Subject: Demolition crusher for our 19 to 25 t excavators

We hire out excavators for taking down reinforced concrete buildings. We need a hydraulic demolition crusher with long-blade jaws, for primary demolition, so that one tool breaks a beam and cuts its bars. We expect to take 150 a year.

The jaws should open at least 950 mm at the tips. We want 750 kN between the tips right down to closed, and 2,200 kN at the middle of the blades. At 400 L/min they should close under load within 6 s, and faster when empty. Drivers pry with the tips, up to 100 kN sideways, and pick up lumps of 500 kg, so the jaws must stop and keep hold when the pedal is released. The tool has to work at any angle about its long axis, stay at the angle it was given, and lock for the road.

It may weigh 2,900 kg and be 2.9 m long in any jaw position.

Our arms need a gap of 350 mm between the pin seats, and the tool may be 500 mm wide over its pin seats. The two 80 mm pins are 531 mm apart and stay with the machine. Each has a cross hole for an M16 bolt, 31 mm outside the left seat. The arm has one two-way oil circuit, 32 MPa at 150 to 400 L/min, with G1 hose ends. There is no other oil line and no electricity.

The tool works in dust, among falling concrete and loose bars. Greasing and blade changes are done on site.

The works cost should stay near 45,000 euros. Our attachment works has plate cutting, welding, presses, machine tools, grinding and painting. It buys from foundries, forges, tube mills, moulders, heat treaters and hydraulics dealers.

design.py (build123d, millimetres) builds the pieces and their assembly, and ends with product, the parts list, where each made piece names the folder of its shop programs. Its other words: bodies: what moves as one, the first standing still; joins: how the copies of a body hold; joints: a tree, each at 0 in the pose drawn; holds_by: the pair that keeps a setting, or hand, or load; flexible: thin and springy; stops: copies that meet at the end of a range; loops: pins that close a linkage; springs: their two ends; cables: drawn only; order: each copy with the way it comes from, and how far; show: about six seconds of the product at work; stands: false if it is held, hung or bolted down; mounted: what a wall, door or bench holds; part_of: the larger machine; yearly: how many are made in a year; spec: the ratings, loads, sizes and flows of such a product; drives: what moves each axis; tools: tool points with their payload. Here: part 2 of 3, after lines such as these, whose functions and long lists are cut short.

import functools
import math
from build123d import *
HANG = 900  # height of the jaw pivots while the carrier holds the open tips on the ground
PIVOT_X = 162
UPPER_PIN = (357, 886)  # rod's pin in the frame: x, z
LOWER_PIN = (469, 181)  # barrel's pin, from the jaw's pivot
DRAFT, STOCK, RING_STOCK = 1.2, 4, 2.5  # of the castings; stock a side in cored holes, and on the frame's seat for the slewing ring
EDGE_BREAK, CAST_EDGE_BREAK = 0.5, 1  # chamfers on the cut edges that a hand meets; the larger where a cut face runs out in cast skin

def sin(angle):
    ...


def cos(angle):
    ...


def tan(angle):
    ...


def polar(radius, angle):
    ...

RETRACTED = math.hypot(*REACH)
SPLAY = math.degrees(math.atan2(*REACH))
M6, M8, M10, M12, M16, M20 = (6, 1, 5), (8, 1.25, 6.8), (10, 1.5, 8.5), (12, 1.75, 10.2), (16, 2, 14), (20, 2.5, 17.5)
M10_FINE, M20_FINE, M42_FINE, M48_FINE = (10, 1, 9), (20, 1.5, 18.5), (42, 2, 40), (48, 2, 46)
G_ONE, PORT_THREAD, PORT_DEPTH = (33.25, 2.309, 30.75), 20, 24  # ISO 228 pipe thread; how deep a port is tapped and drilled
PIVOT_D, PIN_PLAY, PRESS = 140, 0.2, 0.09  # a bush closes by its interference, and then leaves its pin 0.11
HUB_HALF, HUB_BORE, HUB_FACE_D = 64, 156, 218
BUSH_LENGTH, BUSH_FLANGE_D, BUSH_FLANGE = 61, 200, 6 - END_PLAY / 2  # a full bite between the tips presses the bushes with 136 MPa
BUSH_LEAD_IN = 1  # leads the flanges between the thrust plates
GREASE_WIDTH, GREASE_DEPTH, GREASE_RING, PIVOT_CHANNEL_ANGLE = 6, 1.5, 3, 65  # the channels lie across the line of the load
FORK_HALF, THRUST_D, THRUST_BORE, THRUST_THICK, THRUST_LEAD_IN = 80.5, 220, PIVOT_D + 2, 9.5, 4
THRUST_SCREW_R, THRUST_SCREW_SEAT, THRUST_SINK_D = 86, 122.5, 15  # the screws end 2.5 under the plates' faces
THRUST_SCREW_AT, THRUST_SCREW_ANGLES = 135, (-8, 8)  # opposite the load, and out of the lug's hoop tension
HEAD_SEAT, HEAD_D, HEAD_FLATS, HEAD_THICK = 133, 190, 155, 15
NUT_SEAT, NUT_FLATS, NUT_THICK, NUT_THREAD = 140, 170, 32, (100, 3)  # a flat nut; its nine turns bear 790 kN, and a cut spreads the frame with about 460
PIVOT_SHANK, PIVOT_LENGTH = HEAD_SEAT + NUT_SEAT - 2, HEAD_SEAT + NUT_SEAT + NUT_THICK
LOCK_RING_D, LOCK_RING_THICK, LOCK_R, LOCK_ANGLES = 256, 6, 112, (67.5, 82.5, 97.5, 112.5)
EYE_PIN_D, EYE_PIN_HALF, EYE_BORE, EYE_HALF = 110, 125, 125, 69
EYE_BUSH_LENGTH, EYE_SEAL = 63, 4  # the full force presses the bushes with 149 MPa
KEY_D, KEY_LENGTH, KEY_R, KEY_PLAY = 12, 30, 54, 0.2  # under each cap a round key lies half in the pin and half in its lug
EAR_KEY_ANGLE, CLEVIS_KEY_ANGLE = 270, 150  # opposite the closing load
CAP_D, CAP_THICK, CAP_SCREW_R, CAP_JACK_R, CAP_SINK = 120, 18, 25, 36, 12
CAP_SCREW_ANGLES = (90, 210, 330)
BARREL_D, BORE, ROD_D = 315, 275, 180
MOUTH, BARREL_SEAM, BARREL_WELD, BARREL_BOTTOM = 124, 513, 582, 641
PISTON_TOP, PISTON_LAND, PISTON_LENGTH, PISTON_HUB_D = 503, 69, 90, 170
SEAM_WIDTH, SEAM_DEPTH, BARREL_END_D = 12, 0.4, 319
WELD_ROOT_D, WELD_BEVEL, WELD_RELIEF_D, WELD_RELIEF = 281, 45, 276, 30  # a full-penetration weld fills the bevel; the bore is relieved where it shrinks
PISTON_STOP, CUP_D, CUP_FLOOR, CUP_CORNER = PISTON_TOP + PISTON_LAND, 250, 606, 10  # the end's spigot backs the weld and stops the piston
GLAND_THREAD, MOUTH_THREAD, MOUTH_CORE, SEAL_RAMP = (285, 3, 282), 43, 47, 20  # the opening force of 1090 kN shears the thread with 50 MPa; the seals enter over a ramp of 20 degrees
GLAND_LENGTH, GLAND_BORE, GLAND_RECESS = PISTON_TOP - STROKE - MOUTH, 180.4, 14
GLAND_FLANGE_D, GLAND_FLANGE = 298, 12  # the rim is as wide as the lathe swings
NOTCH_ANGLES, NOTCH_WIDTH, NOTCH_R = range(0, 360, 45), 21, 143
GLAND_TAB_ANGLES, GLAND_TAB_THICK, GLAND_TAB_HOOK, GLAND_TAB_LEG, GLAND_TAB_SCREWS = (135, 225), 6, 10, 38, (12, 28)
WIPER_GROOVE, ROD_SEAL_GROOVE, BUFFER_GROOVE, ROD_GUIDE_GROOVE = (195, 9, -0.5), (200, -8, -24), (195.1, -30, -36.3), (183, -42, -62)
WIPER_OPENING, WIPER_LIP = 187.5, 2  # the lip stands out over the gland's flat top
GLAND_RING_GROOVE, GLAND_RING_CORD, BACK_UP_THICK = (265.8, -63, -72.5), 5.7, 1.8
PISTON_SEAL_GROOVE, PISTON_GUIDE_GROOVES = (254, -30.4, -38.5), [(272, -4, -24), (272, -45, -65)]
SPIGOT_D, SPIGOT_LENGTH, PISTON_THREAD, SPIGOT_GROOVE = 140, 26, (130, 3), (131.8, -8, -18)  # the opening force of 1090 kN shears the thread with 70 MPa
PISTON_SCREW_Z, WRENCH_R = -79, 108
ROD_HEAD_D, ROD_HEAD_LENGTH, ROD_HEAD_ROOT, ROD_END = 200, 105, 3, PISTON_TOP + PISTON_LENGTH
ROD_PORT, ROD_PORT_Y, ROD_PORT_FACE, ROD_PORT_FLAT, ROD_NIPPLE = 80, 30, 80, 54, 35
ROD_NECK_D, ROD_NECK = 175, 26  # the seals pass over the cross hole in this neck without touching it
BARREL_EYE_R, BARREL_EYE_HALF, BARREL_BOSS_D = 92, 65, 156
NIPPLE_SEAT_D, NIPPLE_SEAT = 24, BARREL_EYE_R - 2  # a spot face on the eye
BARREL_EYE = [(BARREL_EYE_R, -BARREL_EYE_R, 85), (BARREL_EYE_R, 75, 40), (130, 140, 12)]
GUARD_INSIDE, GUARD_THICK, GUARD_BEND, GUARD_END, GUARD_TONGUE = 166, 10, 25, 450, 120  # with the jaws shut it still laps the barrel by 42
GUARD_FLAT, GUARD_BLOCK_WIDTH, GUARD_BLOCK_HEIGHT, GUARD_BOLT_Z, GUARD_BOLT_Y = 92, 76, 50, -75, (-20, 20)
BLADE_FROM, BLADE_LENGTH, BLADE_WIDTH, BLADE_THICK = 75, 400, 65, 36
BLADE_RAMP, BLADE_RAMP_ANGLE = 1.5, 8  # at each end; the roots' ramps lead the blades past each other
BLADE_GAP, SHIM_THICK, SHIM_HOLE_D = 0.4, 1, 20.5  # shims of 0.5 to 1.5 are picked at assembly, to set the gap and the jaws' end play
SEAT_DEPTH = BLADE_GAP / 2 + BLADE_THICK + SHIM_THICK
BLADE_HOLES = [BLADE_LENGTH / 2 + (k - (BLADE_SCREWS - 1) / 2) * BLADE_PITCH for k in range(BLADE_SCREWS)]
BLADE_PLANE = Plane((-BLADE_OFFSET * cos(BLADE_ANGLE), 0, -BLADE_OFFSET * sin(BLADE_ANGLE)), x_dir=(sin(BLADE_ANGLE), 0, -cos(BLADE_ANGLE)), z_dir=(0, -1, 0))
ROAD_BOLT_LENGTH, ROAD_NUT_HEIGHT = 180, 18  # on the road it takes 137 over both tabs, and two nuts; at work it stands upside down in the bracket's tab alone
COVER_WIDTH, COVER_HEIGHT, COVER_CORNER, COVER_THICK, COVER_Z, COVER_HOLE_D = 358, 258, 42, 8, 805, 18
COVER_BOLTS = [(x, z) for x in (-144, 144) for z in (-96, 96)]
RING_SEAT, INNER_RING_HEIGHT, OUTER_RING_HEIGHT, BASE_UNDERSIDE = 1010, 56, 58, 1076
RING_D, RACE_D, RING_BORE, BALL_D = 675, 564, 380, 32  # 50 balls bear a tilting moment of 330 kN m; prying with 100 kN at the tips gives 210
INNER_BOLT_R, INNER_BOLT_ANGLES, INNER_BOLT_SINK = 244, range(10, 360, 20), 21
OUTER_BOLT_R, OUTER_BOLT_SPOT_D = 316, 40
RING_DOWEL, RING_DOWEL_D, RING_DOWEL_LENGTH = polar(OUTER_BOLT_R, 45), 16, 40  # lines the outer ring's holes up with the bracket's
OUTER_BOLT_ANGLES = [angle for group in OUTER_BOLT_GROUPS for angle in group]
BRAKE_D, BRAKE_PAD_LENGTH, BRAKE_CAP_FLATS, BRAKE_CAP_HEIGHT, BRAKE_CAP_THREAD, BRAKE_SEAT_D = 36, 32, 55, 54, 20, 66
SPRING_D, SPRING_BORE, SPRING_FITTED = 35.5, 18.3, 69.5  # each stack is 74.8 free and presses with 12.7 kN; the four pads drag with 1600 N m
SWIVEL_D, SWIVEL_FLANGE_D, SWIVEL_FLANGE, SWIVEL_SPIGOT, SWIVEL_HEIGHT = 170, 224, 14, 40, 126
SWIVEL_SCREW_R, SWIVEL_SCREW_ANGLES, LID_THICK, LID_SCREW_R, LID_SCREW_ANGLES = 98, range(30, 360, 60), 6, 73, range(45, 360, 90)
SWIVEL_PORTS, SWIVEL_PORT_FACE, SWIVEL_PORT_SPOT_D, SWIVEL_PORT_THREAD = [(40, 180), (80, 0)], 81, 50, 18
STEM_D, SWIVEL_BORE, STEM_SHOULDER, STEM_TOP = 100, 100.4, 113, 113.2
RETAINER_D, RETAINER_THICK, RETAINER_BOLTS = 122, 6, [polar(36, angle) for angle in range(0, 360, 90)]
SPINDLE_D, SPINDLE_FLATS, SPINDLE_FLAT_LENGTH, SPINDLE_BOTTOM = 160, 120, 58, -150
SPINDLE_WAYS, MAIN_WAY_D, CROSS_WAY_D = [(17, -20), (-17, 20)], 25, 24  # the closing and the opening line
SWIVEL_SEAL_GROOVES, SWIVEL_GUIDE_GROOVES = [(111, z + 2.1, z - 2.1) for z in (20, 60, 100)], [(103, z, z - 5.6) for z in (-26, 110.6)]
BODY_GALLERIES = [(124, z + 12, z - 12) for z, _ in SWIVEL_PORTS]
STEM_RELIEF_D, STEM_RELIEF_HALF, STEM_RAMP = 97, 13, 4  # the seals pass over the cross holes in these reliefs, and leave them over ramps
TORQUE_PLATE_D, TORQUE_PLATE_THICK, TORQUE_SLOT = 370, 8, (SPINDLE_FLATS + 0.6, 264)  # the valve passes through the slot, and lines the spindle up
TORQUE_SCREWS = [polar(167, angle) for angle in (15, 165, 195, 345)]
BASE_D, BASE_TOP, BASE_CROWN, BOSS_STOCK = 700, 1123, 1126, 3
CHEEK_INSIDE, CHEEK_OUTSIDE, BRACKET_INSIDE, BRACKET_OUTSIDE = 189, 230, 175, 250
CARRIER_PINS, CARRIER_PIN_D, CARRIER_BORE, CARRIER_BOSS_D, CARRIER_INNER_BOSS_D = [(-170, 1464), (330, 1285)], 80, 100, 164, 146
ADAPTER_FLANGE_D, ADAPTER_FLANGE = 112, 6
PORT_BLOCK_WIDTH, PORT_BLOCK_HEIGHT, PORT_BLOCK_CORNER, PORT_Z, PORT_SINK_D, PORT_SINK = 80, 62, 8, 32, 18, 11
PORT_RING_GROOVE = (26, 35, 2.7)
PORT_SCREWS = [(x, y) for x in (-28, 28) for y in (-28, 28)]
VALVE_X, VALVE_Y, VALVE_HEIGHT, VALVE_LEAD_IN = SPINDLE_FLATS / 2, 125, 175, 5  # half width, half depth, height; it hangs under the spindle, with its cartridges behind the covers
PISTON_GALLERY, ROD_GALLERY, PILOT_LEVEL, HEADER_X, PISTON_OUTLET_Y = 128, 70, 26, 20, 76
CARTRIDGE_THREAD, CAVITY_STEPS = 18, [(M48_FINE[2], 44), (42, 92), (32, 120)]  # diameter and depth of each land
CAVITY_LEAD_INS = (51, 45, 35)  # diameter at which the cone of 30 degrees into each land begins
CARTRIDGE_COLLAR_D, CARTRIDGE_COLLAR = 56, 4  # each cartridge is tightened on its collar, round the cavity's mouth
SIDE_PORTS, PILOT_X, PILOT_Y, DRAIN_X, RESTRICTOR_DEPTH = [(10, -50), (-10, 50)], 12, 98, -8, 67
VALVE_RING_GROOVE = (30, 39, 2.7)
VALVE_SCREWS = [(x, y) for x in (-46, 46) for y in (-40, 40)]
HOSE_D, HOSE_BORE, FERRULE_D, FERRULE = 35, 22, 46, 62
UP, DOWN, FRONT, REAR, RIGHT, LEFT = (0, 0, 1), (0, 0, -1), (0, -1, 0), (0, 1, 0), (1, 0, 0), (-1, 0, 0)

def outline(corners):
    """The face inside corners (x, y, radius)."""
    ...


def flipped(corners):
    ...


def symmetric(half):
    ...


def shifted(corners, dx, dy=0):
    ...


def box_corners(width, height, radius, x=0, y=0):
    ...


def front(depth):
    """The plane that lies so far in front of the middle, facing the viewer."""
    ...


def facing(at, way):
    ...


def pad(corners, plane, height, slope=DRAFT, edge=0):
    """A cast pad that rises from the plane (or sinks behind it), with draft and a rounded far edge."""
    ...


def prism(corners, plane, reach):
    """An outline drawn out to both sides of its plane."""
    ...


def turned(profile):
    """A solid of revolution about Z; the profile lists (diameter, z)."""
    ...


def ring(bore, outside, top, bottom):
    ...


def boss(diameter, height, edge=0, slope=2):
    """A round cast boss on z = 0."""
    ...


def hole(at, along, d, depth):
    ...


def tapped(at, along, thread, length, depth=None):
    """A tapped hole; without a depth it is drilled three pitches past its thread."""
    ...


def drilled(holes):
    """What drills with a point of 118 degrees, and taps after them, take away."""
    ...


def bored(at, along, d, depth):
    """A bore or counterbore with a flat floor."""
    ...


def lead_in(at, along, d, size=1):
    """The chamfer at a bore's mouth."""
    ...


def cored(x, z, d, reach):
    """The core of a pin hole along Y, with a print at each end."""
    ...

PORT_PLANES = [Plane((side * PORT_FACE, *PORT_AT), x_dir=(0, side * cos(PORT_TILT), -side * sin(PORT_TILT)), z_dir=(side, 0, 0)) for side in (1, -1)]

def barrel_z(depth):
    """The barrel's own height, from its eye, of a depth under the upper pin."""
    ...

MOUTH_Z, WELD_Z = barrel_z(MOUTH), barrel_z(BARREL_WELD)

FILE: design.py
@functools.cache
def barrel_end_skin():
    """Floor and eye in one casting, with stock on the spigot and on the eye's bosses."""
    bottom, top, fall = barrel_z(BARREL_BOTTOM), barrel_z(PISTON_STOP) + 5, BARREL_D / 2 * tan(DRAFT)
    with BuildPart() as end:
        add(turned([(0, bottom - 5), (BARREL_END_D - 22, bottom - 5), (BARREL_END_D, bottom + 6), (BARREL_END_D, top + 1), (0, top + 1)]))
        ends = [(0, bottom - fall / 2, 0), (BARREL_D, bottom + 1.5 * fall, 0), (BARREL_D, top - 2 * fall, 0), (0, top, 0)]
        add(prism(symmetric(ends), Plane.YZ, BARREL_D), mode=Mode.INTERSECT)
        with BuildPart():
            add(pad(symmetric(BARREL_EYE), front(0), BARREL_EYE_HALF, edge=6))
            add(boss(BARREL_BOSS_D, EYE_HALF + 3 - 60).moved(facing((0, -60, 0), FRONT)))
            mirror(about=Plane.XZ)
    return end.solid()


def cup(stock):
    """The hollow of the barrel's end, with its round corner."""
    with BuildPart() as hollow:
        add(ring(0, CUP_D - 2 * stock, barrel_z(PISTON_STOP) + 120, barrel_z(CUP_FLOOR) + stock))
        fillet(hollow.faces().sort_by(Axis.Z)[0].edges(), CUP_CORNER)
    return hollow.solid()


@functools.cache
def barrel_end_cores():
    top = barrel_z(PISTON_STOP) + 110
    with BuildPart() as hollow:
        add(cup(STOCK))
        add(prism(symmetric([(BORE, 0, 0), (BORE, top - 10, 0), (0, top, 0)]), Plane.YZ, BORE), mode=Mode.INTERSECT)
    return [hollow.solid(), cored(0, 0, EYE_BORE - 2 * STOCK, EYE_HALF + 45)]


def weld_bevel(d):
    """How far the weld's bevel falls back from its root at that diameter."""
    return (d - WELD_ROOT_D) / 2 * tan(WELD_BEVEL)


END_SPIGOT_D = WELD_RELIEF_D - 0.2
BARREL_END_HOLES = [tapped((NIPPLE_SEAT, 0, 0), LEFT, M10_FINE, 10, NIPPLE_SEAT - EYE_BORE / 2 + 4)]


def make_barrel_end():
    stop, rim = barrel_z(PISTON_STOP), BARREL_END_D + 2
    with BuildPart() as end:
        add(barrel_end_skin())
        # spigot, root and bevel of the weld, and the cup
        add(turned([(0, stop + 10), (rim, stop + 10), (rim, WELD_Z - weld_bevel(rim)), (WELD_ROOT_D, WELD_Z), (END_SPIGOT_D, WELD_Z), (END_SPIGOT_D, stop - 1), (END_SPIGOT_D - 2, stop), (0, stop)]), mode=Mode.SUBTRACT)
        add(cup(0), mode=Mode.SUBTRACT)
        for side in (1, -1):
            add([bored((0, side * EYE_HALF, 0), (0, side, 0), BARREL_BOSS_D + 10, 10), lead_in((0, side * EYE_HALF, 0), (0, -side, 0), EYE_BORE)], mode=Mode.SUBTRACT)
        add(bored((0, 80, 0), FRONT, EYE_BORE, 160), mode=Mode.SUBTRACT)
        add(bored((NIPPLE_SEAT, 0, 0), RIGHT, NIPPLE_SEAT_D, 10), mode=Mode.SUBTRACT)
        add(drilled(BARREL_END_HOLES), mode=Mode.SUBTRACT)
    return end.part


def grooves(table, surface):
    """Rings from each groove's root to just past the surface that it is cut into."""
    return [ring(root, surface + math.copysign(2, surface - root), top, bottom) for root, top, bottom in table]


SPIGOT_START, THREAD_START = -PISTON_TOP, -PISTON_TOP - SPIGOT_LENGTH
ROD_OUTSIDE = [
    (PISTON_THREAD[0] - 5, -ROD_END), (PISTON_THREAD[0], 2.5 - ROD_END), (PISTON_THREAD[0], THREAD_START), (SPIGOT_D - 2.1, THREAD_START), (SPIGOT_D - 0.1, THREAD_START + 3),
    (SPIGOT_D - 0.1, SPIGOT_START), (ROD_NECK_D - 2, SPIGOT_START), (ROD_NECK_D, SPIGOT_START + 1), (ROD_NECK_D, SPIGOT_START + ROD_NECK), (ROD_D, SPIGOT_START + ROD_NECK + 7),
    (ROD_D, -ROD_HEAD_LENGTH), (ROD_HEAD_D, 10 - ROD_HEAD_LENGTH),
]
ROD_GROOVES = [(PISTON_THREAD[0] - 4.5, THREAD_START, THREAD_START - 8), (SPIGOT_GROOVE[0], SPIGOT_START + SPIGOT_GROOVE[1], SPIGOT_START + SPIGOT_GROOVE[2])]
# One drilling opens under the piston; the other is plugged there and opens over it
ROD_HOLES = [
    hole((0, -ROD_PORT_Y, -ROD_END), UP, M42_FINE[2], ROD_END - ROD_PORT - 6),
    tapped((0, ROD_PORT_Y, -ROD_END), UP, M42_FINE, 20, ROD_END - ROD_PORT - 6),
    hole((0, ROD_NECK_D / 2, SPIGOT_START + ROD_NECK / 2 + 1), FRONT, HOSE_BORE, 50),
    *[tapped((-ROD_PORT_FACE, y, -ROD_PORT), RIGHT, G_ONE, PORT_THREAD, PORT_DEPTH) for y in (-ROD_PORT_Y, ROD_PORT_Y)],
    *[hole((-ROD_PORT_FACE, y, -ROD_PORT - 4), RIGHT, HOSE_BORE, ROD_PORT_FACE) for y in (-ROD_PORT_Y, ROD_PORT_Y)],
    tapped((ROD_HEAD_D / 2, 0, -ROD_NIPPLE), LEFT, M10_FINE, 10, 56),
    *[tapped((GUARD_FLAT, y, GUARD_BOLT_Z), LEFT, M16, 28) for y in GUARD_BOLT_Y],
]


def make_rod():
    with BuildPart() as rod:
        with BuildSketch(Plane.XZ):
            with BuildLine():
                Polyline((0, ROD_HEAD_D / 2), (0, -ROD_END), *[(d / 2, z) for d, z in ROD_OUTSIDE], (ROD_HEAD_D / 2, 0))
                CenterArc((0, 0), ROD_HEAD_D / 2, 0, 90)
            make_face()
        revolve(axis=Axis.Z)
        add([ring(root, SPIGOT_D + 2, top, bottom) for root, top, bottom in ROD_GROOVES], mode=Mode.SUBTRACT)
        for side in (1, -1):
            add(prism(box_corners(40, 300, ROD_HEAD_ROOT, side * (EYE_HALF + 20), 150 - ROD_HEAD_LENGTH), Plane.YZ, ROD_HEAD_D), mode=Mode.SUBTRACT)
            add(lead_in((0, side * EYE_HALF, 0), (0, -side, 0), EYE_BORE), mode=Mode.SUBTRACT)
        add(prism(box_corners(40, ROD_PORT_FLAT, ROD_HEAD_ROOT, -ROD_PORT_FACE - 20, -ROD_PORT), Plane.XZ, ROD_HEAD_D), mode=Mode.SUBTRACT)
        add(prism(box_corners(40, GUARD_BLOCK_HEIGHT + 16, ROD_HEAD_ROOT, GUARD_FLAT + 20, GUARD_BOLT_Z - 4), Plane.XZ, ROD_HEAD_D), mode=Mode.SUBTRACT)  # the guard's seat
        add(bored((0, 80, 0), FRONT, EYE_BORE, 160), mode=Mode.SUBTRACT)
        add(drilled(ROD_HOLES), mode=Mode.SUBTRACT)
    return rod.part


PISTON_D = BORE - 0.5
PISTON_OUTSIDE = [(PISTON_D - 4, 0), (PISTON_D, -2), (PISTON_D, 2 - PISTON_LAND), (PISTON_D - 4, -PISTON_LAND), (PISTON_HUB_D, -PISTON_LAND), (PISTON_HUB_D, 2 - PISTON_LENGTH), (PISTON_HUB_D - 4, -PISTON_LENGTH)]
PISTON_INSIDE = [(SPIGOT_D + 3, 0), (SPIGOT_D, -3), (SPIGOT_D, -SPIGOT_LENGTH - 2), (PISTON_THREAD[0], -SPIGOT_LENGTH - 2), (PISTON_THREAD[0], -PISTON_LENGTH)]
PISTON_GROOVES = [PISTON_SEAL_GROOVE, *PISTON_GUIDE_GROOVES]
PISTON_HOLES = [tapped((PISTON_HUB_D / 2, 0, PISTON_SCREW_Z), LEFT, M10, 24), *[hole((0, y, -PISTON_LAND), UP, 16, 16) for y in (WRENCH_R, -WRENCH_R)]]


def make_piston():
    with BuildPart() as piston:
        add(turned(PISTON_OUTSIDE + PISTON_INSIDE[::-1]))
        add(grooves(PISTON_GROOVES, PISTON_D), mode=Mode.SUBTRACT)
        add(drilled(PISTON_HOLES), mode=Mode.SUBTRACT)
    return piston.part


GLAND_D, GLAND_THREAD_END = BORE - 0.15, 1 - MOUTH_THREAD
GLAND_OUTSIDE = [
    (GLAND_D - 3, -GLAND_LENGTH), (GLAND_D, 4 - GLAND_LENGTH), (GLAND_D, GLAND_THREAD_END), (GLAND_THREAD[0] - 4, GLAND_THREAD_END), (GLAND_THREAD[0], GLAND_THREAD_END + 2), (GLAND_THREAD[0], 0),
    (GLAND_FLANGE_D, 0), (GLAND_FLANGE_D, GLAND_FLANGE - 2), (GLAND_FLANGE_D - 4, GLAND_FLANGE),
]
GLAND_INSIDE = [
    (230, -GLAND_LENGTH), (220, GLAND_RECESS - GLAND_LENGTH), (GLAND_BORE + 2, GLAND_RECESS - GLAND_LENGTH), (GLAND_BORE, GLAND_RECESS + 2 - GLAND_LENGTH),
    (GLAND_BORE, WIPER_GROOVE[1]), (WIPER_OPENING, WIPER_GROOVE[1]), (WIPER_OPENING, GLAND_FLANGE - EDGE_BREAK), (WIPER_OPENING + 2 * EDGE_BREAK, GLAND_FLANGE),
]
GLAND_GROOVES, GLAND_RELIEF = [WIPER_GROOVE, ROD_SEAL_GROOVE, BUFFER_GROOVE, ROD_GUIDE_GROOVE], (GLAND_THREAD[0] - 4.5, 0, -7)
NOTCH_RIM = math.sqrt(GLAND_FLANGE_D**2 - NOTCH_WIDTH**2) / 2  # where a notch's flank meets the rim
NOTCH_FLANK = [(NOTCH_R, NOTCH_WIDTH / 2), (NOTCH_RIM - EDGE_BREAK, NOTCH_WIDTH / 2), (NOTCH_RIM + EDGE_BREAK, NOTCH_WIDTH / 2 + 2 * EDGE_BREAK)]
NOTCH_BREAK_LENGTH = NOTCH_WIDTH - 5  # the chamfer of a notch's floor runs out before the flanks


def make_gland():
    """Screwed into the barrel by the notches of its flange."""
    with BuildPart() as gland:
        add(turned(GLAND_OUTSIDE + GLAND_INSIDE[::-1]))
        add(grooves(GLAND_GROOVES, GLAND_BORE) + grooves([GLAND_RING_GROOVE], GLAND_D) + grooves([GLAND_RELIEF], GLAND_THREAD[0]), mode=Mode.SUBTRACT)
        with BuildSketch():
            with PolarLocations(0, len(NOTCH_ANGLES)):
                Polygon(*[(r, -y) for r, y in NOTCH_FLANK], *NOTCH_FLANK[::-1], align=None)
        extrude(amount=GLAND_FLANGE, mode=Mode.SUBTRACT)
        floor_break = pad(box_corners(NOTCH_BREAK_LENGTH + 3, 2 + 2 * EDGE_BREAK, 1.4, 0, GLAND_FLANGE + 1), Plane.YZ.offset(NOTCH_R), -1, 45)
        with PolarLocations(0, len(NOTCH_ANGLES)):
            add(floor_break, mode=Mode.SUBTRACT)
    return gland.part


GLAND_TAB_FACE, GLAND_TAB_WIDTH, TAB_SINK_D = BARREL_D / 2 + GLAND_TAB_THICK, NOTCH_WIDTH - 1, 13.5
GLAND_TAB_HOLES = [{**hole((GLAND_TAB_FACE, 0, -depth), LEFT, 6.6, GLAND_TAB_THICK + 2), "countersink": TAB_SINK_D} for depth in GLAND_TAB_SCREWS]


def gland_tab_outline():
    hook, half = NOTCH_R + 0.5, GLAND_TAB_WIDTH / 2
    return outline([(hook, -half, 1), (GLAND_TAB_FACE, -half, 1), (GLAND_TAB_FACE, half, 1), (hook, half, 1)])


def make_gland_tab():
    """Lies on the barrel, and hooks into a notch of the gland."""
    with BuildPart() as tab:
        extrude(gland_tab_outline().moved(Pos(0, 0, -GLAND_TAB_LEG)), amount=GLAND_TAB_LEG + GLAND_TAB_HOOK)
        add(ring(0, BARREL_D, 0, -GLAND_TAB_LEG), mode=Mode.SUBTRACT)
        add(drilled(GLAND_TAB_HOLES) + [lead_in(h["at"], LEFT, h["d"], (TAB_SINK_D - h["d"]) / 2) for h in GLAND_TAB_HOLES], mode=Mode.SUBTRACT)
    return tab.part


GUARD_OUTSIDE = GUARD_INSIDE + GUARD_THICK
GUARD_HOLES = [hole((GUARD_OUTSIDE, y, GUARD_BOLT_Z), LEFT, 17.5, GUARD_THICK + 1) for y in GUARD_BOLT_Y]
GUARD_BLOCK_HOLES = [hole((GUARD_INSIDE, y, GUARD_BOLT_Z), LEFT, 17.5, GUARD_INSIDE - GUARD_FLAT + 1) for y in GUARD_BOLT_Y]
GUARD_PROFILE = [
    (-ROD_D / 2, -GUARD_OUTSIDE, 0), (GUARD_OUTSIDE, -GUARD_OUTSIDE, GUARD_BEND + GUARD_THICK), (GUARD_OUTSIDE, GUARD_OUTSIDE, GUARD_BEND + GUARD_THICK), (-ROD_D / 2, GUARD_OUTSIDE, 0),
    (-ROD_D / 2, GUARD_INSIDE, 0), (GUARD_INSIDE, GUARD_INSIDE, GUARD_BEND), (GUARD_INSIDE, -GUARD_INSIDE, GUARD_BEND), (-ROD_D / 2, -GUARD_INSIDE, 0),
]


def make_rod_guard():
    """Bent from plate, and open toward the frame; its tongue is bolted to the rod's head."""
    with BuildPart() as guard:
        extrude(outline(GUARD_PROFILE).moved(Pos(0, 0, -GUARD_END)), amount=GUARD_END - ROD_HEAD_LENGTH)
        add(pad(box_corners(GUARD_TONGUE, 2 * GUARD_BLOCK_HEIGHT, 15, 0, GUARD_BOLT_Z - GUARD_BLOCK_HEIGHT / 2), Plane.YZ.offset(GUARD_INSIDE), GUARD_THICK, 0))
        add(drilled(GUARD_HOLES), mode=Mode.SUBTRACT)
    return guard.part


def make_guard_block():
    """Holds the guard clear of the barrel."""
    with BuildPart() as block:
        add(pad(box_corners(GUARD_BLOCK_WIDTH, GUARD_BLOCK_HEIGHT, 3, 0, GUARD_BOLT_Z), Plane.YZ.offset(GUARD_FLAT), GUARD_INSIDE - GUARD_FLAT, 0))
        add(drilled(GUARD_BLOCK_HOLES), mode=Mode.SUBTRACT)
    return block.part


# ================================================================ pins and bushes
def sleeve_inside(bore, top, bottom):
    return [(bore + 2, bottom), (bore, bottom + 1), (bore, top - 1), (bore + 2, top)]


def flanged_outside(d, length, flange_d, flange):
    """A pressed sleeve under a flange that stands on z = 0."""
    return [(d - 2, -length), (d + PRESS, 3 - length), (d + PRESS, 0), (flange_d, 0), (flange_d, flange)]


PIVOT_BUSH = flanged_outside(HUB_BORE, BUSH_LENGTH, BUSH_FLANGE_D, BUSH_FLANGE), sleeve_inside(PIVOT_D, BUSH_FLANGE, -BUSH_LENGTH)
PIVOT_RIM = [(BUSH_FLANGE_D, BUSH_FLANGE - BUSH_LEAD_IN), (BUSH_FLANGE_D - 2 * BUSH_LEAD_IN, BUSH_FLANGE)]
ADAPTER_LENGTH = BRACKET_OUTSIDE - BRACKET_INSIDE - ADAPTER_FLANGE
ADAPTER_BUSH = flanged_outside(CARRIER_BORE, ADAPTER_LENGTH, ADAPTER_FLANGE_D, ADAPTER_FLANGE), sleeve_inside(CARRIER_PIN_D + PIN_PLAY, ADAPTER_FLANGE, -ADAPTER_LENGTH)
ADAPTER_RIM = [(ADAPTER_FLANGE_D, ADAPTER_FLANGE - EDGE_BREAK), (ADAPTER_FLANGE_D - 2 * EDGE_BREAK, ADAPTER_FLANGE)]
EYE_BUSH = [(EYE_BORE - 2, -EYE_BUSH_LENGTH), (EYE_BORE + PRESS, 3 - EYE_BUSH_LENGTH), (EYE_BORE + PRESS, 0)], sleeve_inside(EYE_PIN_D, 0, -EYE_BUSH_LENGTH)


def grease_ring(inside):
    """Leads the grease from the two channels round to the loaded side."""
    bore, middle = inside[1][0], inside[0][1] / 2
    return bore + 2 * GREASE_DEPTH, middle + GREASE_RING / 2, middle - GREASE_RING / 2


def bush(outside, inside, greased=True):
    """Two channels run along a greased bush, from the gap in which the grease arrives."""
    with BuildPart() as part:
        add(turned(outside + inside[::-1]))
        if greased:
            add(grooves([grease_ring(inside)], inside[1][0]), mode=Mode.SUBTRACT)
            add(prism(box_corners(grease_ring(inside)[0], GREASE_WIDTH, 1), Plane.XY, 100), mode=Mode.SUBTRACT)
    return part.part


def make_pivot_bush():
    return bush(PIVOT_BUSH[0][:-1] + PIVOT_RIM, PIVOT_BUSH[1])


def make_eye_bush():
    return bush(*EYE_BUSH)


def make_adapter_bush():
    """Takes the 80 mm bucket pin of a 20 t excavator; the two pins come with the carrier."""
    outside, inside = ADAPTER_BUSH
    return bush(outside[:-1] + ADAPTER_RIM, inside, greased=False)


PIVOT_PIN_OUTSIDE = [
    (NUT_THREAD[0] - 5, -PIVOT_LENGTH), (NUT_THREAD[0], 2.5 - PIVOT_LENGTH), (NUT_THREAD[0], -PIVOT_SHANK), (PIVOT_D - 5, -PIVOT_SHANK), (PIVOT_D - PIN_PLAY, 8 - PIVOT_SHANK),
    (PIVOT_D - PIN_PLAY, 0), (HEAD_D, 0), (HEAD_D, HEAD_THICK - 2), (HEAD_D - 4, HEAD_THICK),
]
PIVOT_PIN_RELIEF = (NUT_THREAD[0] - 4.5, -PIVOT_SHANK, -PIVOT_SHANK - 7)
NIPPLE_WELL_D, NIPPLE_WELL = 40, 26
PIVOT_PIN_HOLES = [
    tapped((0, 0, HEAD_THICK - NIPPLE_WELL), DOWN, M10_FINE, 10, HEAD_SEAT + HEAD_THICK - NIPPLE_WELL + 2),
    hole((0, PIVOT_D / 2, -HEAD_SEAT), FRONT, 6, PIVOT_D / 2),  # grease comes out between the two bushes, across the line of the load
    tapped((0, 0, -PIVOT_LENGTH), UP, M20, 25),
]


def make_pivot_pin():
    with BuildPart() as pin:
        add(turned([(0, -PIVOT_LENGTH), *PIVOT_PIN_OUTSIDE, (0, HEAD_THICK)]))
        add(grooves([PIVOT_PIN_RELIEF], NUT_THREAD[0]), mode=Mode.SUBTRACT)
        with BuildPart(mode=Mode.INTERSECT) as flats:
            with Locations((0, 0, HEAD_THICK)):
                Box(HEAD_FLATS, HEAD_FLATS, HEAD_THICK + PIVOT_LENGTH, align=(Align.CENTER, Align.CENTER, Align.MAX))
            chamfer(flats.edges().group_by(Axis.Z)[-1], EDGE_BREAK)
        add([bored((0, 0, HEAD_THICK), DOWN, NIPPLE_WELL_D, NIPPLE_WELL), lead_in((0, 0, HEAD_THICK), DOWN, NIPPLE_WELL_D, EDGE_BREAK)], mode=Mode.SUBTRACT)
        add(drilled(PIVOT_PIN_HOLES), mode=Mode.SUBTRACT)
    return pin.part


def hexagon(flats):
    return [(*polar(flats / 2 / cos(30), angle), 0) for angle in range(0, 360, 60)]


NUT_CROWN = [(NUT_FLATS + 2, NUT_THICK), (NUT_FLATS + 32, NUT_THICK - 6)]


def make_pivot_nut():
    with BuildPart() as nut:
        extrude(outline(hexagon(NUT_FLATS)), amount=NUT_THICK)
        add(turned([(NUT_THREAD[0], 0), (NUT_THREAD[0], NUT_THICK), *NUT_CROWN, (NUT_CROWN[1][0], 0)]), mode=Mode.INTERSECT)
    return nut.part


def make_lock_ring():
    """Fits over the nut in six ways, and with its four holes locks it in steps of 15 degrees."""
    with BuildPart() as plate:
        with BuildSketch():
            Circle(LOCK_RING_D / 2)
            add(outline(hexagon(NUT_FLATS + 1)), mode=Mode.SUBTRACT)
            with Locations([polar(LOCK_R, angle) for angle in LOCK_ANGLES]):
                Circle(13 / 2, mode=Mode.SUBTRACT)
        extrude(amount=LOCK_RING_THICK)
    return plate.part


THRUST_PLATE_SPOTS = [polar(THRUST_SCREW_R, angle) for angle in THRUST_SCREW_ANGLES]
THRUST_PLATE_HOLES = [tapped((x, y, THRUST_THICK + 1), DOWN, M8, THRUST_THICK + 5) for x, y in THRUST_PLATE_SPOTS]
THRUST_BEVEL = [(THRUST_D - 2 * THRUST_LEAD_IN, THRUST_THICK), (THRUST_D, THRUST_THICK - THRUST_LEAD_IN / 2)]


def make_thrust_plate():
    """Its rim is bevelled, to lead the jaw in."""
    with BuildPart() as plate:
        add(turned([(THRUST_BORE, 0), (THRUST_D, 0), *THRUST_BEVEL[::-1], (THRUST_BORE, THRUST_THICK)]))
        add(drilled(THRUST_PLATE_HOLES), mode=Mode.SUBTRACT)
    return plate.part


def make_pivot_shim():
    with BuildPart() as shim:
        with BuildSketch():
            Circle(THRUST_D / 2)
            Circle(THRUST_BORE / 2, mode=Mode.SUBTRACT)
            with Locations(THRUST_PLATE_SPOTS):
                Circle(9 / 2, mode=Mode.SUBTRACT)
        extrude(amount=SHIM_THICK)
    return shim.part


EYE_PIN_OUTSIDE = [(EYE_PIN_D - 4, -EYE_PIN_HALF), (EYE_PIN_D - PIN_PLAY, 6 - EYE_PIN_HALF), (EYE_PIN_D - PIN_PLAY, EYE_PIN_HALF - 6), (EYE_PIN_D - 4, EYE_PIN_HALF)]
EYE_PIN_HOLES = [h for side in (1, -1) for h in (
    *[tapped((*polar(CAP_SCREW_R, angle), side * EYE_PIN_HALF), (0, 0, -side), M12, 28) for angle in CAP_SCREW_ANGLES],
    hole((*polar(KEY_R, EAR_KEY_ANGLE), side * EYE_PIN_HALF), (0, 0, -side), KEY_D + KEY_PLAY, KEY_LENGTH + 1),
)]


def make_cylinder_pin():
    with BuildPart() as pin:
        add(turned([(0, -EYE_PIN_HALF), *EYE_PIN_OUTSIDE, (0, EYE_PIN_HALF)]))
        add(drilled(EYE_PIN_HOLES), mode=Mode.SUBTRACT)
    return pin.part


CAP_OUTSIDE = [(CAP_D - 6, CAP_THICK), (CAP_D, CAP_THICK - 3), (CAP_D, 0)]
CAP_SCREWS = [polar(CAP_SCREW_R, angle) for angle in CAP_SCREW_ANGLES]
CAP_JACKS = [polar(CAP_JACK_R, angle + 60) for angle in CAP_SCREW_ANGLES]
CAP_HOLES = [*[hole((x, y, CAP_THICK), DOWN, 13.5, CAP_THICK + 1) for x, y in CAP_SCREWS], *[tapped((x, y, CAP_THICK), DOWN, M8, CAP_THICK + 3) for x, y in CAP_JACKS]]


def make_pin_cap():
    with BuildPart() as cap:
        add(turned([(0, CAP_THICK), *CAP_OUTSIDE, (0, 0)]))
        add([bored((x, y, CAP_THICK), DOWN, 20, CAP_SINK) for x, y in CAP_SCREWS], mode=Mode.SUBTRACT)
        add(drilled(CAP_HOLES), mode=Mode.SUBTRACT)
    return cap.part


# ================================================================ blades and covers
def make_blade():
    """Screwed from behind, and alike on both faces, so that each of its four edges can cut."""
    run = BLADE_RAMP / tan(BLADE_RAMP_ANGLE)
    half = [(BLADE_LENGTH / 2 - run, 0, 0), (BLADE_LENGTH / 2, BLADE_RAMP, 0), (BLADE_LENGTH / 2, BLADE_THICK - BLADE_RAMP, 0), (BLADE_LENGTH / 2 - run, BLADE_THICK, 0)]
    with BuildPart() as blade:
        add(prism(shifted(symmetric(half), BLADE_LENGTH / 2), Plane.XZ, BLADE_WIDTH / 2))
        add(drilled([tapped((x, 0, 0), UP, M20, BLADE_THICK + 5) for x in BLADE_HOLES]), mode=Mode.SUBTRACT)
    return blade.part


def make_blade_shim():
    with BuildPart() as shim:
        with BuildSketch():
            RectangleRounded(BLADE_LENGTH, BLADE_WIDTH - 3, 3, align=(Align.MIN, Align.CENTER))
            with Locations([(x, 0) for x in BLADE_HOLES]):
                Circle(SHIM_HOLE_D / 2, mode=Mode.SUBTRACT)
        extrude(amount=SHIM_THICK)
    return shim.part


def make_cover():
    with BuildPart() as cover:
        with BuildSketch():
            RectangleRounded(COVER_WIDTH, COVER_HEIGHT, COVER_CORNER)
            with Locations(COVER_BOLTS):
                Circle(COVER_HOLE_D / 2, mode=Mode.SUBTRACT)
        extrude(amount=COVER_THICK)
        chamfer([edge for face in cover.faces().filter_by(Plane.XY) for edge in face.outer_wire().edges()], EDGE_BREAK)
    return cover.part


# ================================================================ swivel and slew brake; the swivel's origin lies on the base
SWIVEL_OUTSIDE = [(SWIVEL_D - 2, SWIVEL_HEIGHT), (SWIVEL_D, SWIVEL_HEIGHT - 1), (SWIVEL_D, SWIVEL_FLANGE), (SWIVEL_FLANGE_D - 2, SWIVEL_FLANGE), (SWIVEL_FLANGE_D, SWIVEL_FLANGE - 1), (SWIVEL_FLANGE_D, 0),
                  (SWIVEL_D - 0.15, 0), (SWIVEL_D - 0.15, 2 - SWIVEL_SPIGOT), (SWIVEL_D - 3, -SWIVEL_SPIGOT)]
SWIVEL_INSIDE = [(RETAINER_D + 4, SWIVEL_HEIGHT), (RETAINER_D + 4, STEM_SHOULDER), (SWIVEL_BORE, STEM_SHOULDER), (SWIVEL_BORE, 4 - SWIVEL_SPIGOT), (SWIVEL_BORE + 3, -SWIVEL_SPIGOT)]
SWIVEL_GROOVES = [*SWIVEL_GUIDE_GROOVES, *SWIVEL_SEAL_GROOVES, *BODY_GALLERIES]
SWIVEL_MOUTHS = [((*polar(SWIVEL_PORT_FACE, angle), z), (*polar(1, angle), 0)) for z, angle in SWIVEL_PORTS]
SWIVEL_HOLES = [
    *[tapped(at, -Vector(out), G_ONE, SWIVEL_PORT_THREAD, SWIVEL_PORT_THREAD + 3.5) for at, out in SWIVEL_MOUTHS],
    *[hole((*polar(SWIVEL_SCREW_R, angle), SWIVEL_FLANGE), DOWN, 13.5, SWIVEL_FLANGE + 1) for angle in SWIVEL_SCREW_ANGLES],
    *[tapped((*polar(LID_SCREW_R, angle), SWIVEL_HEIGHT), DOWN, M8, 13) for angle in LID_SCREW_ANGLES],
]


def make_swivel_body():
    with BuildPart() as body:
        add(turned(SWIVEL_OUTSIDE + SWIVEL_INSIDE[::-1]))
        add(grooves(SWIVEL_GROOVES, SWIVEL_BORE), mode=Mode.SUBTRACT)
        add([bored(at, out, SWIVEL_PORT_SPOT_D, 10) for at, out in SWIVEL_MOUTHS], mode=Mode.SUBTRACT)
        add(drilled(SWIVEL_HOLES), mode=Mode.SUBTRACT)
    return body.part


SPINDLE_SHOULDER = -SWIVEL_SPIGOT - 0.3
STEM = [
    (STEM_D - 4, STEM_TOP), (STEM_D, STEM_TOP - 5.5),
    *[(d, z + dz) for z, _ in SWIVEL_PORTS[::-1] for d, dz in ((STEM_D, STEM_RELIEF_HALF + STEM_RAMP), (STEM_RELIEF_D, STEM_RELIEF_HALF), (STEM_RELIEF_D, -STEM_RELIEF_HALF), (STEM_D, -STEM_RELIEF_HALF - STEM_RAMP))],
    (STEM_D, SPINDLE_SHOULDER),
]
SPINDLE_FOOT = [(SPINDLE_D - 4, SPINDLE_BOTTOM), (SPINDLE_D, SPINDLE_BOTTOM + 2), (SPINDLE_D, SPINDLE_SHOULDER)]
SPINDLE_HOLES = [
    *[hole((*way, SPINDLE_BOTTOM), UP, MAIN_WAY_D, z + 6 - SPINDLE_BOTTOM) for (z, _), way in zip(SWIVEL_PORTS, SPINDLE_WAYS)],
    *[hole(Vector(way).normalized() * STEM_D / 2 + Vector(0, 0, z), -Vector(way).normalized(), CROSS_WAY_D, STEM_D / 2 - 28) for (z, _), way in zip(SWIVEL_PORTS, SPINDLE_WAYS)],
    *[tapped((x, y, SPINDLE_BOTTOM), UP, M12, 29) for x, y in VALVE_SCREWS],
    *[tapped((x, y, STEM_TOP), DOWN, M8, 13) for x, y in RETAINER_BOLTS],
]


def make_swivel_spindle():
    with BuildPart() as spindle:
        add(turned([(0, STEM_TOP), *STEM, *SPINDLE_FOOT[::-1], (0, SPINDLE_BOTTOM)]))
        flat, top = SPINDLE_FLATS / 2, SPINDLE_BOTTOM + SPINDLE_FLAT_LENGTH
        beside = [(flat - 2, SPINDLE_BOTTOM, 0), (flat, SPINDLE_BOTTOM + 2, 0), (flat, top, 0), (SPINDLE_D, top, 0), (SPINDLE_D, SPINDLE_BOTTOM, 0)]
        add([prism(corners, Plane.XZ, SPINDLE_D) for corners in (beside, flipped(beside))], mode=Mode.SUBTRACT)
        add(drilled(SPINDLE_HOLES), mode=Mode.SUBTRACT)
    return spindle.part


def make_spindle_retainer():
    with BuildPart() as retainer:
        with BuildSketch():
            Circle(RETAINER_D / 2)
            with Locations(RETAINER_BOLTS):
                Circle(9 / 2, mode=Mode.SUBTRACT)
        extrude(amount=RETAINER_THICK)
    return retainer.part


LID_SCREWS = [polar(LID_SCREW_R, angle) for angle in LID_SCREW_ANGLES]


def make_swivel_lid():
    with BuildPart() as lid:
        with BuildSketch():
            Circle(SWIVEL_D / 2)
            with Locations(LID_SCREWS):
                Circle(9 / 2, mode=Mode.SUBTRACT)
        extrude(amount=LID_THICK)
    return lid.part

def make_torque_plate():
    """Takes the swivel's spindle round with the frame, and lets it float."""
    with BuildPart() as plate:
        with BuildSketch():
            Circle(TORQUE_PLATE_D / 2)
            RectangleRounded(*TORQUE_SLOT, 5, mode=Mode.SUBTRACT)
            with Locations(TORQUE_SCREWS):
                Circle(13.5 / 2, mode=Mode.SUBTRACT)
        extrude(amount=TORQUE_PLATE_THICK)
    return plate.part


BRAKE_PAD_OUTSIDE = [(BRAKE_D - 2.2, 0), (BRAKE_D - 0.2, 1), (BRAKE_D - 0.2, BRAKE_PAD_LENGTH)]
SPRING_FOOT = RING_SEAT + INNER_RING_HEIGHT + BRAKE_PAD_LENGTH
BRAKE_CAP_ROOF = SPRING_FOOT + SPRING_FITTED - BASE_TOP
BRAKE_CAP_OUTSIDE = [(M48_FINE[0] - 3, -BRAKE_CAP_THREAD), (M48_FINE[0], 1.5 - BRAKE_CAP_THREAD), (M48_FINE[0], 0)]
BRAKE_CAP_RELIEF, BRAKE_CAP_CROWN = (M48_FINE[0] - 3, 0, -5), [(BRAKE_CAP_FLATS - 1, BRAKE_CAP_HEIGHT), (BRAKE_CAP_FLATS + 11, BRAKE_CAP_HEIGHT - 4)]


def make_brake_pad():
    with BuildPart() as brake_pad:
        add(turned([(0, 0), *BRAKE_PAD_OUTSIDE, (0, BRAKE_PAD_LENGTH)]))
    return brake_pad.part


def make_brake_cap():
    with BuildPart() as cap:
        extrude(outline(hexagon(BRAKE_CAP_FLATS)), amount=BRAKE_CAP_HEIGHT, both=True)
        add(turned([(0, -BRAKE_CAP_THREAD), *BRAKE_CAP_OUTSIDE, (BRAKE_CAP_CROWN[1][0], 0), *BRAKE_CAP_CROWN[::-1], (0, BRAKE_CAP_HEIGHT)]), mode=Mode.INTERSECT)
        add(grooves([BRAKE_CAP_RELIEF], M48_FINE[0]), mode=Mode.SUBTRACT)
        add(ring(0, BRAKE_D, BRAKE_CAP_ROOF, -BRAKE_CAP_THREAD), mode=Mode.SUBTRACT)
    return cap.part


# ================================================================ port blocks and speed valve
PORT_BLOCK_HOLES = [*[hole((x, y, PORT_BLOCK_HEIGHT), DOWN, 11, PORT_BLOCK_HEIGHT + 1) for x, y in PORT_SCREWS], hole((0, 0, 0), UP, 22, PORT_Z + 6)]
PORT_BLOCK_INLET = [tapped((0, PORT_BLOCK_WIDTH / 2, PORT_Z), FRONT, G_ONE, PORT_THREAD, PORT_DEPTH)]  # G1 for the carrier's hose
PORT_BLOCK_LINK = [hole((0, PORT_BLOCK_WIDTH / 2, PORT_Z), FRONT, HOSE_BORE, PORT_BLOCK_WIDTH / 2 - 2)]


def make_port_block():
    with BuildPart() as block:
        with BuildSketch():
            RectangleRounded(PORT_BLOCK_WIDTH, PORT_BLOCK_WIDTH, PORT_BLOCK_CORNER)
        extrude(amount=PORT_BLOCK_HEIGHT)
        add(ring(*PORT_RING_GROOVE, 0), mode=Mode.SUBTRACT)
        add([bored((x, y, PORT_BLOCK_HEIGHT), DOWN, PORT_SINK_D, PORT_SINK) for x, y in PORT_SCREWS], mode=Mode.SUBTRACT)
        chamfer([*block.faces().sort_by(Axis.Z)[-1].edges(), *block.faces().group_by(Axis.Z)[0].sort_by(SortBy.AREA)[-1].outer_wire().edges()], EDGE_BREAK)
        add(drilled(PORT_BLOCK_HOLES + PORT_BLOCK_INLET + PORT_BLOCK_LINK), mode=Mode.SUBTRACT)
    return block.part


def cavity_profile():
    """A cartridge's bored cavity: nose at the rod gallery, side port in the middle land, pilot under the thread."""
    tops = [0] + [depth for _, depth in CAVITY_STEPS]
    return [(0, 0), *[p for (d, depth), lead, top in zip(CAVITY_STEPS, CAVITY_LEAD_INS, tops) for p in ((lead, top), (d, top + (lead - d) / 2 / tan(30)), (d, depth))], (0, tops[-1])]


def inlet(way, side_port):
    """Slants from the spindle's oil way down into a cavity's side port."""
    top = Vector(*way, VALVE_HEIGHT)
    run = Vector(*side_port, ROD_GALLERY) - top
    return hole(top - run.normalized() * 5, run.normalized(), MAIN_WAY_D, round(run.length))


CAVITY_MOUTHS = [((0, side * VALVE_Y, ROD_GALLERY), (0, -side, 0)) for side in (-1, 1)]
VALVE_PLUGS = [((PILOT_X, PILOT_Y, VALVE_HEIGHT), UP), ((DRAIN_X, -PILOT_Y, 0), DOWN), ((DRAIN_X, SIDE_PORTS[1][1], 0), DOWN)]
SLOW_RETURN_AT, LINK_PLUG_AT = (DRAIN_X, -VALVE_Y, PILOT_LEVEL), (HEADER_X, -VALVE_Y, PISTON_GALLERY)
VALVE_PORTS = [((-side * VALVE_X, -side * y, z), (side, 0, 0)) for side in (1, -1) for y, z in ((PISTON_OUTLET_Y, PISTON_GALLERY), (0, ROD_GALLERY))]
VALVE_HOLES = [
    *[tapped(at, along, M48_FINE, CARTRIDGE_THREAD + 3, CARTRIDGE_THREAD + 10) for at, along in CAVITY_MOUTHS],
    # two galleries, each with a port to either cylinder
    *[tapped(at, along, G_ONE, PORT_THREAD, PORT_DEPTH) for at, along in VALVE_PORTS],
    *[hole(at, along, HOSE_BORE, VALVE_X + along[0] * HEADER_X) for at, along in VALVE_PORTS[0::2]], hole((VALVE_X, 0, ROD_GALLERY), LEFT, MAIN_WAY_D, 2 * VALVE_X - 15),
    tapped(LINK_PLUG_AT, REAR, G_ONE, PORT_THREAD, PORT_DEPTH), hole(LINK_PLUG_AT, REAR, MAIN_WAY_D, VALVE_Y + PILOT_Y + 6),
    # the closing line crosses the piston gallery, and the pilot check adds the rod side's oil to it; the opening line reaches the rod gallery through the counterbalance valve
    *[inlet(way, side_port) for way, side_port in zip(SPINDLE_WAYS, SIDE_PORTS)],
    # closing pressure pilots the counterbalance valve open, through the restrictor
    tapped(VALVE_PLUGS[0][0], DOWN, M10_FINE, RESTRICTOR_DEPTH + 7, VALVE_HEIGHT - ROD_GALLERY - 10),
    # opening pressure holds the pilot check shut, through the slow-return valve
    tapped(SLOW_RETURN_AT, REAR, M20_FINE, 15, 40), hole(SLOW_RETURN_AT, REAR, 14, VALVE_Y + SIDE_PORTS[1][1] + 5),
    *[h for at, _ in VALVE_PLUGS[1:] for h in (tapped(at, UP, M10_FINE, 10), hole(at, UP, 7, ROD_GALLERY - 8))],
    *[hole((x, y, z), along, 13.5, VALVE_HEIGHT / 2 + 2) for x, y in VALVE_SCREWS for z, along in ((VALVE_HEIGHT, DOWN), (0, UP))],
]


def make_valve_block():
    with BuildPart() as block:
        Box(2 * VALVE_X, 2 * VALVE_Y, VALVE_HEIGHT, align=(Align.CENTER, Align.CENTER, Align.MIN))
        chamfer(block.edges().filter_by(Axis.Y).group_by(Axis.Z)[0], VALVE_LEAD_IN)
        inner, outer, deep = VALVE_RING_GROOVE
        add([ring(inner, outer, 0, -deep).moved(Pos(x, y, VALVE_HEIGHT)) for x, y in SPINDLE_WAYS], mode=Mode.SUBTRACT)
        add([turned(cavity_profile()).moved(facing(at, along)) for at, along in CAVITY_MOUTHS], mode=Mode.SUBTRACT)
        add(bored((0, VALVE_Y, ROD_GALLERY), FRONT, CROSS_WAY_D, 2 * VALVE_Y), mode=Mode.SUBTRACT)
        for cut in drilled(VALVE_HOLES):
            add(cut, mode=Mode.SUBTRACT)
    return block.part


# ================================================================ bought parts
def hex_bar(flats, bottom, top):
    with BuildPart() as bar:
        extrude(outline(hexagon(flats)).moved(Pos(0, 0, bottom)), amount=top - bottom)
    return bar.solid()


def shank(d, length):
    return [(0, -length), (d - 1.2, -length), (d, 0.6 - length), (d, 0)]


def socket_screw(d, length, head=None):
    """ISO 4762, or DIN 7984 with a low head."""
    across, key = {8: (13, 6), 10: (16, 8), 12: (18, 10), 20: (30, 14 if head else 17)}[d]
    head = head or d
    with BuildPart() as screw:
        add(turned([*shank(d, length), (across, 0), (across, head - 1), (across - 2, head), (0, head)]))
        add(hex_bar(key, 0.45 * head, head), mode=Mode.SUBTRACT)
    return screw.part


def hex_bolt(d, length):
    """ISO 4017."""
    flats, head = {8: (13, 5.3), 16: (24, 10), 20: (30, 12.5)}[d]
    with BuildPart() as bolt:
        add(hex_bar(flats, 0, head))
        add(turned([(0, 0), (1.2 * flats, 0), (1.2 * flats, 0.8 * head), (0.95 * flats, head), (0, head)]), mode=Mode.INTERSECT)
        add(turned([*shank(d, length), (0, 0)]))
    return bolt.part


def plug(d, length, key, collar=None, orifice=0):
    """DIN 908 with a collar (diameter, height); DIN 906 and set screws have none."""
    across, top = collar or (d, 0)
    with BuildPart() as part:
        add(turned([*shank(d, length), *([(across, 0), (across, top)] if collar else []), (0, top)]))
        add(hex_bar(key, top - 0.4 * length, top), mode=Mode.SUBTRACT)
        if orifice:
            Hole(orifice / 2)
    return part.part


def hose_mouth(drop, leg, turn):
    """Where the hose leaves an end whose port lies on z = 0 and whose leg turns toward x."""
    return facing((leg * sin(turn), 0, drop + leg * cos(turn)), (sin(turn), 0, cos(turn)))


def hose_end(drop, leg, turn):
    """G1 adapter, swivel nut, elbow and crimped ferrule; a short elbow has its nut on the leg."""
    mouth = hose_mouth(drop, leg, turn)
    with BuildLine() as stem:
        FilletPolyline((0, 0, -16), (0, 0, drop), (mouth * Pos(0, 0, -12)).position, radius=20)
    with BuildPart() as end:
        with BuildSketch(Plane.XY.offset(-16)):
            Circle(15)
        sweep(path=stem.line)
        add([turned([*shank(G_ONE[0], 16), (0, 0)]), hex_bar(41, 0, 14)])
        add(hex_bar(41, 17, 41) if drop > 60 else hex_bar(41, -FERRULE - 28, -FERRULE - 4).moved(mouth))
        add(turned([(0, -FERRULE), (FERRULE_D - 6, -FERRULE), (FERRULE_D, 3 - FERRULE), (FERRULE_D, 0), (HOSE_D + 0.4, 0), (HOSE_D + 0.4, -12), (0, -12)]).moved(mouth))
        with BuildSketch(Plane.XY.offset(-16)):
            Circle(HOSE_BORE / 2)
        sweep(path=stem.line, mode=Mode.SUBTRACT)
    return end.part


def countersunk_screw(d, length):
    """ISO 10642."""
    with BuildPart() as screw:
        add(turned([*shank(d, length)[:-1], (d, -0.62 * d), (2.24 * d, 0), (0, 0)]))
        add(hex_bar(2 * d / 3, -0.4 * d, 0), mode=Mode.SUBTRACT)
    return screw.part


def lock_nut():
    """ISO 7040 M16."""
    with BuildPart() as nut:
        add([hex_bar(24, 0, 14.8), turned([(0, 14), (22.6, 14), (22.6, 18), (19.2, 19.6), (0, 19.6)])])
        Hole(8)
    return nut.part


def hex_nut():
    """ISO 4032 M20."""
    with BuildPart() as nut:
        add(hex_bar(30, 0, ROAD_NUT_HEIGHT))
        Hole(10)
    return nut.part


def dowel(d, length):
    """ISO 2338."""
    return turned([(0, 0), (0.8 * d, 0), (d, 0.1 * d), (d, length - 0.1 * d), (0.8 * d, length), (0, length)])


def grease_nipple():
    """DIN 71412 A, M10 x 1."""
    with BuildPart() as nipple:
        add(turned([*shank(10, 6), (5, 0), (5, 8), (6.5, 9.5), (4.5, 12), (0, 12)]))
        add(hex_bar(11, 0, 4))
    return nipple.part


def cartridge(adjuster):
    land, nose = (d - 0.1 for d, _ in CAVITY_STEPS[1:])
    with BuildPart() as valve:
        add(turned([(0, -108), (nose, -108), (nose, -62), (land, -62), (land, -CARTRIDGE_THREAD), (M48_FINE[0], -CARTRIDGE_THREAD), (M48_FINE[0], 0), (24, 0), (24, 32 + adjuster), (0, 32 + adjuster)]))
        add([ring(0, CARTRIDGE_COLLAR_D, CARTRIDGE_COLLAR, 0), hex_bar(41, 0, 30)])
    return valve.part


def slow_return_valve():
    with BuildPart() as valve:
        add(turned([(0, -38), (18.4, -38), (18.4, -33), (14, -33), (14, -12), (20, -12), (20, 0), (12, 0), (12, 26), (0, 26)]))
        add(hex_bar(24, 0, 12))
    return valve.part


def o_ring(bore, cord):
    with BuildPart() as seal:
        Torus((bore + cord) / 2, cord / 2)
    return seal.part


def lip_seal(groove, surface):
    """A seal that sits on its groove's root, with a lip that is drawn into the surface it runs on."""
    root, top, bottom = groove
    way = math.copysign(1, surface - root)
    heel, lip, middle = surface - way * 0.6, surface + 0.18 * (surface - root), (top + bottom) / 2
    with BuildPart() as seal:
        add(turned([(root, top - 0.2), (heel, top - 0.2), (lip, middle), (heel, bottom + 0.2), (root, bottom + 0.2)]))
    return seal.part


def wiper():
    """ISO 6195 A: the heel lies in the groove, and the lip stands out through the gland's opening."""
    (root, top, bottom), tip = WIPER_GROOVE, GLAND_FLANGE + WIPER_LIP
    return turned([(root, bottom + 0.2), (root, top - 0.2), (WIPER_OPENING - 0.5, top - 0.2), (ROD_D + 3, tip), (ROD_D - 1.5, tip), (ROD_D + 1, top - 1), (ROD_D + 1, bottom + 0.2)])


def split_ring(bore, outside, top, bottom, gap):
    with BuildPart() as part:
        add(ring(bore, outside, top, bottom))
        with Locations((0, 0, (top + bottom) / 2)):
            Box(gap, outside, 100, align=(Align.CENTER, Align.MIN, Align.CENTER), mode=Mode.SUBTRACT)
    return part.part


BALL_Z = (RING_SEAT + BASE_UNDERSIDE) / 2
RING_NIPPLE, RING_NIPPLE_OUT = (*polar(RING_D / 2, 135), BALL_Z), (*polar(1, 135), 0)  # opens into the middle of the race, where the balls don't bear
OUTER_RING_HOLES = [tapped((*polar(OUTER_BOLT_R, angle), BASE_UNDERSIDE), DOWN, M20, 40) for angle in OUTER_BOLT_ANGLES]


def slewing_outer_ring():
    with BuildPart() as outer:
        bottom = BASE_UNDERSIDE - OUTER_RING_HEIGHT
        add(turned([(RACE_D + 2, BASE_UNDERSIDE - 1), (RACE_D + 4, BASE_UNDERSIDE), (RING_D, BASE_UNDERSIDE), (RING_D, bottom + 6), (RING_D - 12, bottom), (RACE_D + 2, bottom)]))
        with Locations((0, 0, BALL_Z)):
            Torus(RACE_D / 2, BALL_D / 2 + 0.05, mode=Mode.SUBTRACT)
        add(drilled([*OUTER_RING_HOLES, hole((*RING_DOWEL, BASE_UNDERSIDE), DOWN, RING_DOWEL_D, RING_DOWEL_LENGTH / 2), tapped(RING_NIPPLE, -Vector(RING_NIPPLE_OUT), M10_FINE, 10, 42)]), mode=Mode.SUBTRACT)
    return outer.part


def slewing_inner_ring():
    with BuildPart() as inner:
        add(ring(RING_BORE, RACE_D - 2, RING_SEAT + INNER_RING_HEIGHT, RING_SEAT))
        add(lead_in((0, 0, RING_SEAT), UP, RING_BORE), mode=Mode.SUBTRACT)
        with Locations((0, 0, BALL_Z)):
            Torus(RACE_D / 2, BALL_D / 2)  # the row of balls
        with Locations([(*polar(INNER_BOLT_R, angle), RING_SEAT + INNER_RING_HEIGHT) for angle in INNER_BOLT_ANGLES]):
            CounterBoreHole(11, 16, INNER_BOLT_SINK)
    return inner.part


# ================================================================ places; of each pair, the first is the right one or the front one
HUNG = Pos(0, 0, HANG)
SIDES = [HUNG, HUNG * Rot(0, 0, 180)]
JAWS = [side * Pos(PIVOT_X, 0, 0) for side in SIDES]
RODS = [side * Pos(UPPER_PIN[0], 0, UPPER_PIN[1]) * Rot(0, -SPLAY, 0) for side in SIDES]
BARRELS = [rod * Pos(0, 0, -RETRACTED) for rod in RODS]
GLANDS = [barrel * Pos(0, 0, MOUTH_Z) for barrel in BARRELS]
GLAND_TABS = [gland * Rot(0, 0, angle) for gland in GLANDS for angle in GLAND_TAB_ANGLES]
PISTONS = [barrel * Pos(0, 0, barrel_z(PISTON_TOP)) for barrel in BARRELS]
SEATS = [jaw * BLADE_PLANE.location * Pos(BLADE_FROM, BLADE_WIDTH / 2, -SEAT_DEPTH) for jaw in JAWS]
PIVOTS = [HUNG * Pos(x, 0, 0) for x in (PIVOT_X, -PIVOT_X)]
EYE_PINS = [HUNG * Pos(side * x, 0, z) for x, z in (UPPER_PIN, (PIVOT_X + LOWER_PIN[0], LOWER_PIN[1])) for side in (1, -1)]
SWIVEL, VALVE = HUNG * Pos(0, 0, BASE_TOP), HUNG * Pos(0, 0, BASE_TOP + SPINDLE_BOTTOM - VALVE_HEIGHT)
COLLARS = [HUNG * Location(Plane((-BRACKET_OUTSIDE, y, z), x_dir=UP, z_dir=LEFT)) for y, z in CARRIER_PINS]
PORT_BLOCKS = [HUNG * plane.location for plane in PORT_PLANES]
FACES = [Rot(90, 0, 0), Rot(0, 0, 180) * Rot(90, 0, 0)]  # z points to the front, or to the rear; y is up


def on_faces(places, depth):
    """For each place, one in front of it and one behind it, both facing outward."""
    return [place * face * Pos(0, 0, depth) for place in places for face in FACES]


def port(at, out, toward):
    """The place of a hose end, whose leg turns that way."""
    return Location(Plane(at, x_dir=toward, z_dir=out))


PIN_CAPS = on_faces(EYE_PINS, EYE_PIN_HALF)
KEYED_PINS = [pin * FACES[0] * Rot(0, 0, turn) for pin, turn in zip(EYE_PINS, (0, 0, CLEVIS_KEY_ANGLE - EAR_KEY_ANGLE, EAR_KEY_ANGLE - CLEVIS_KEY_ANGLE))]
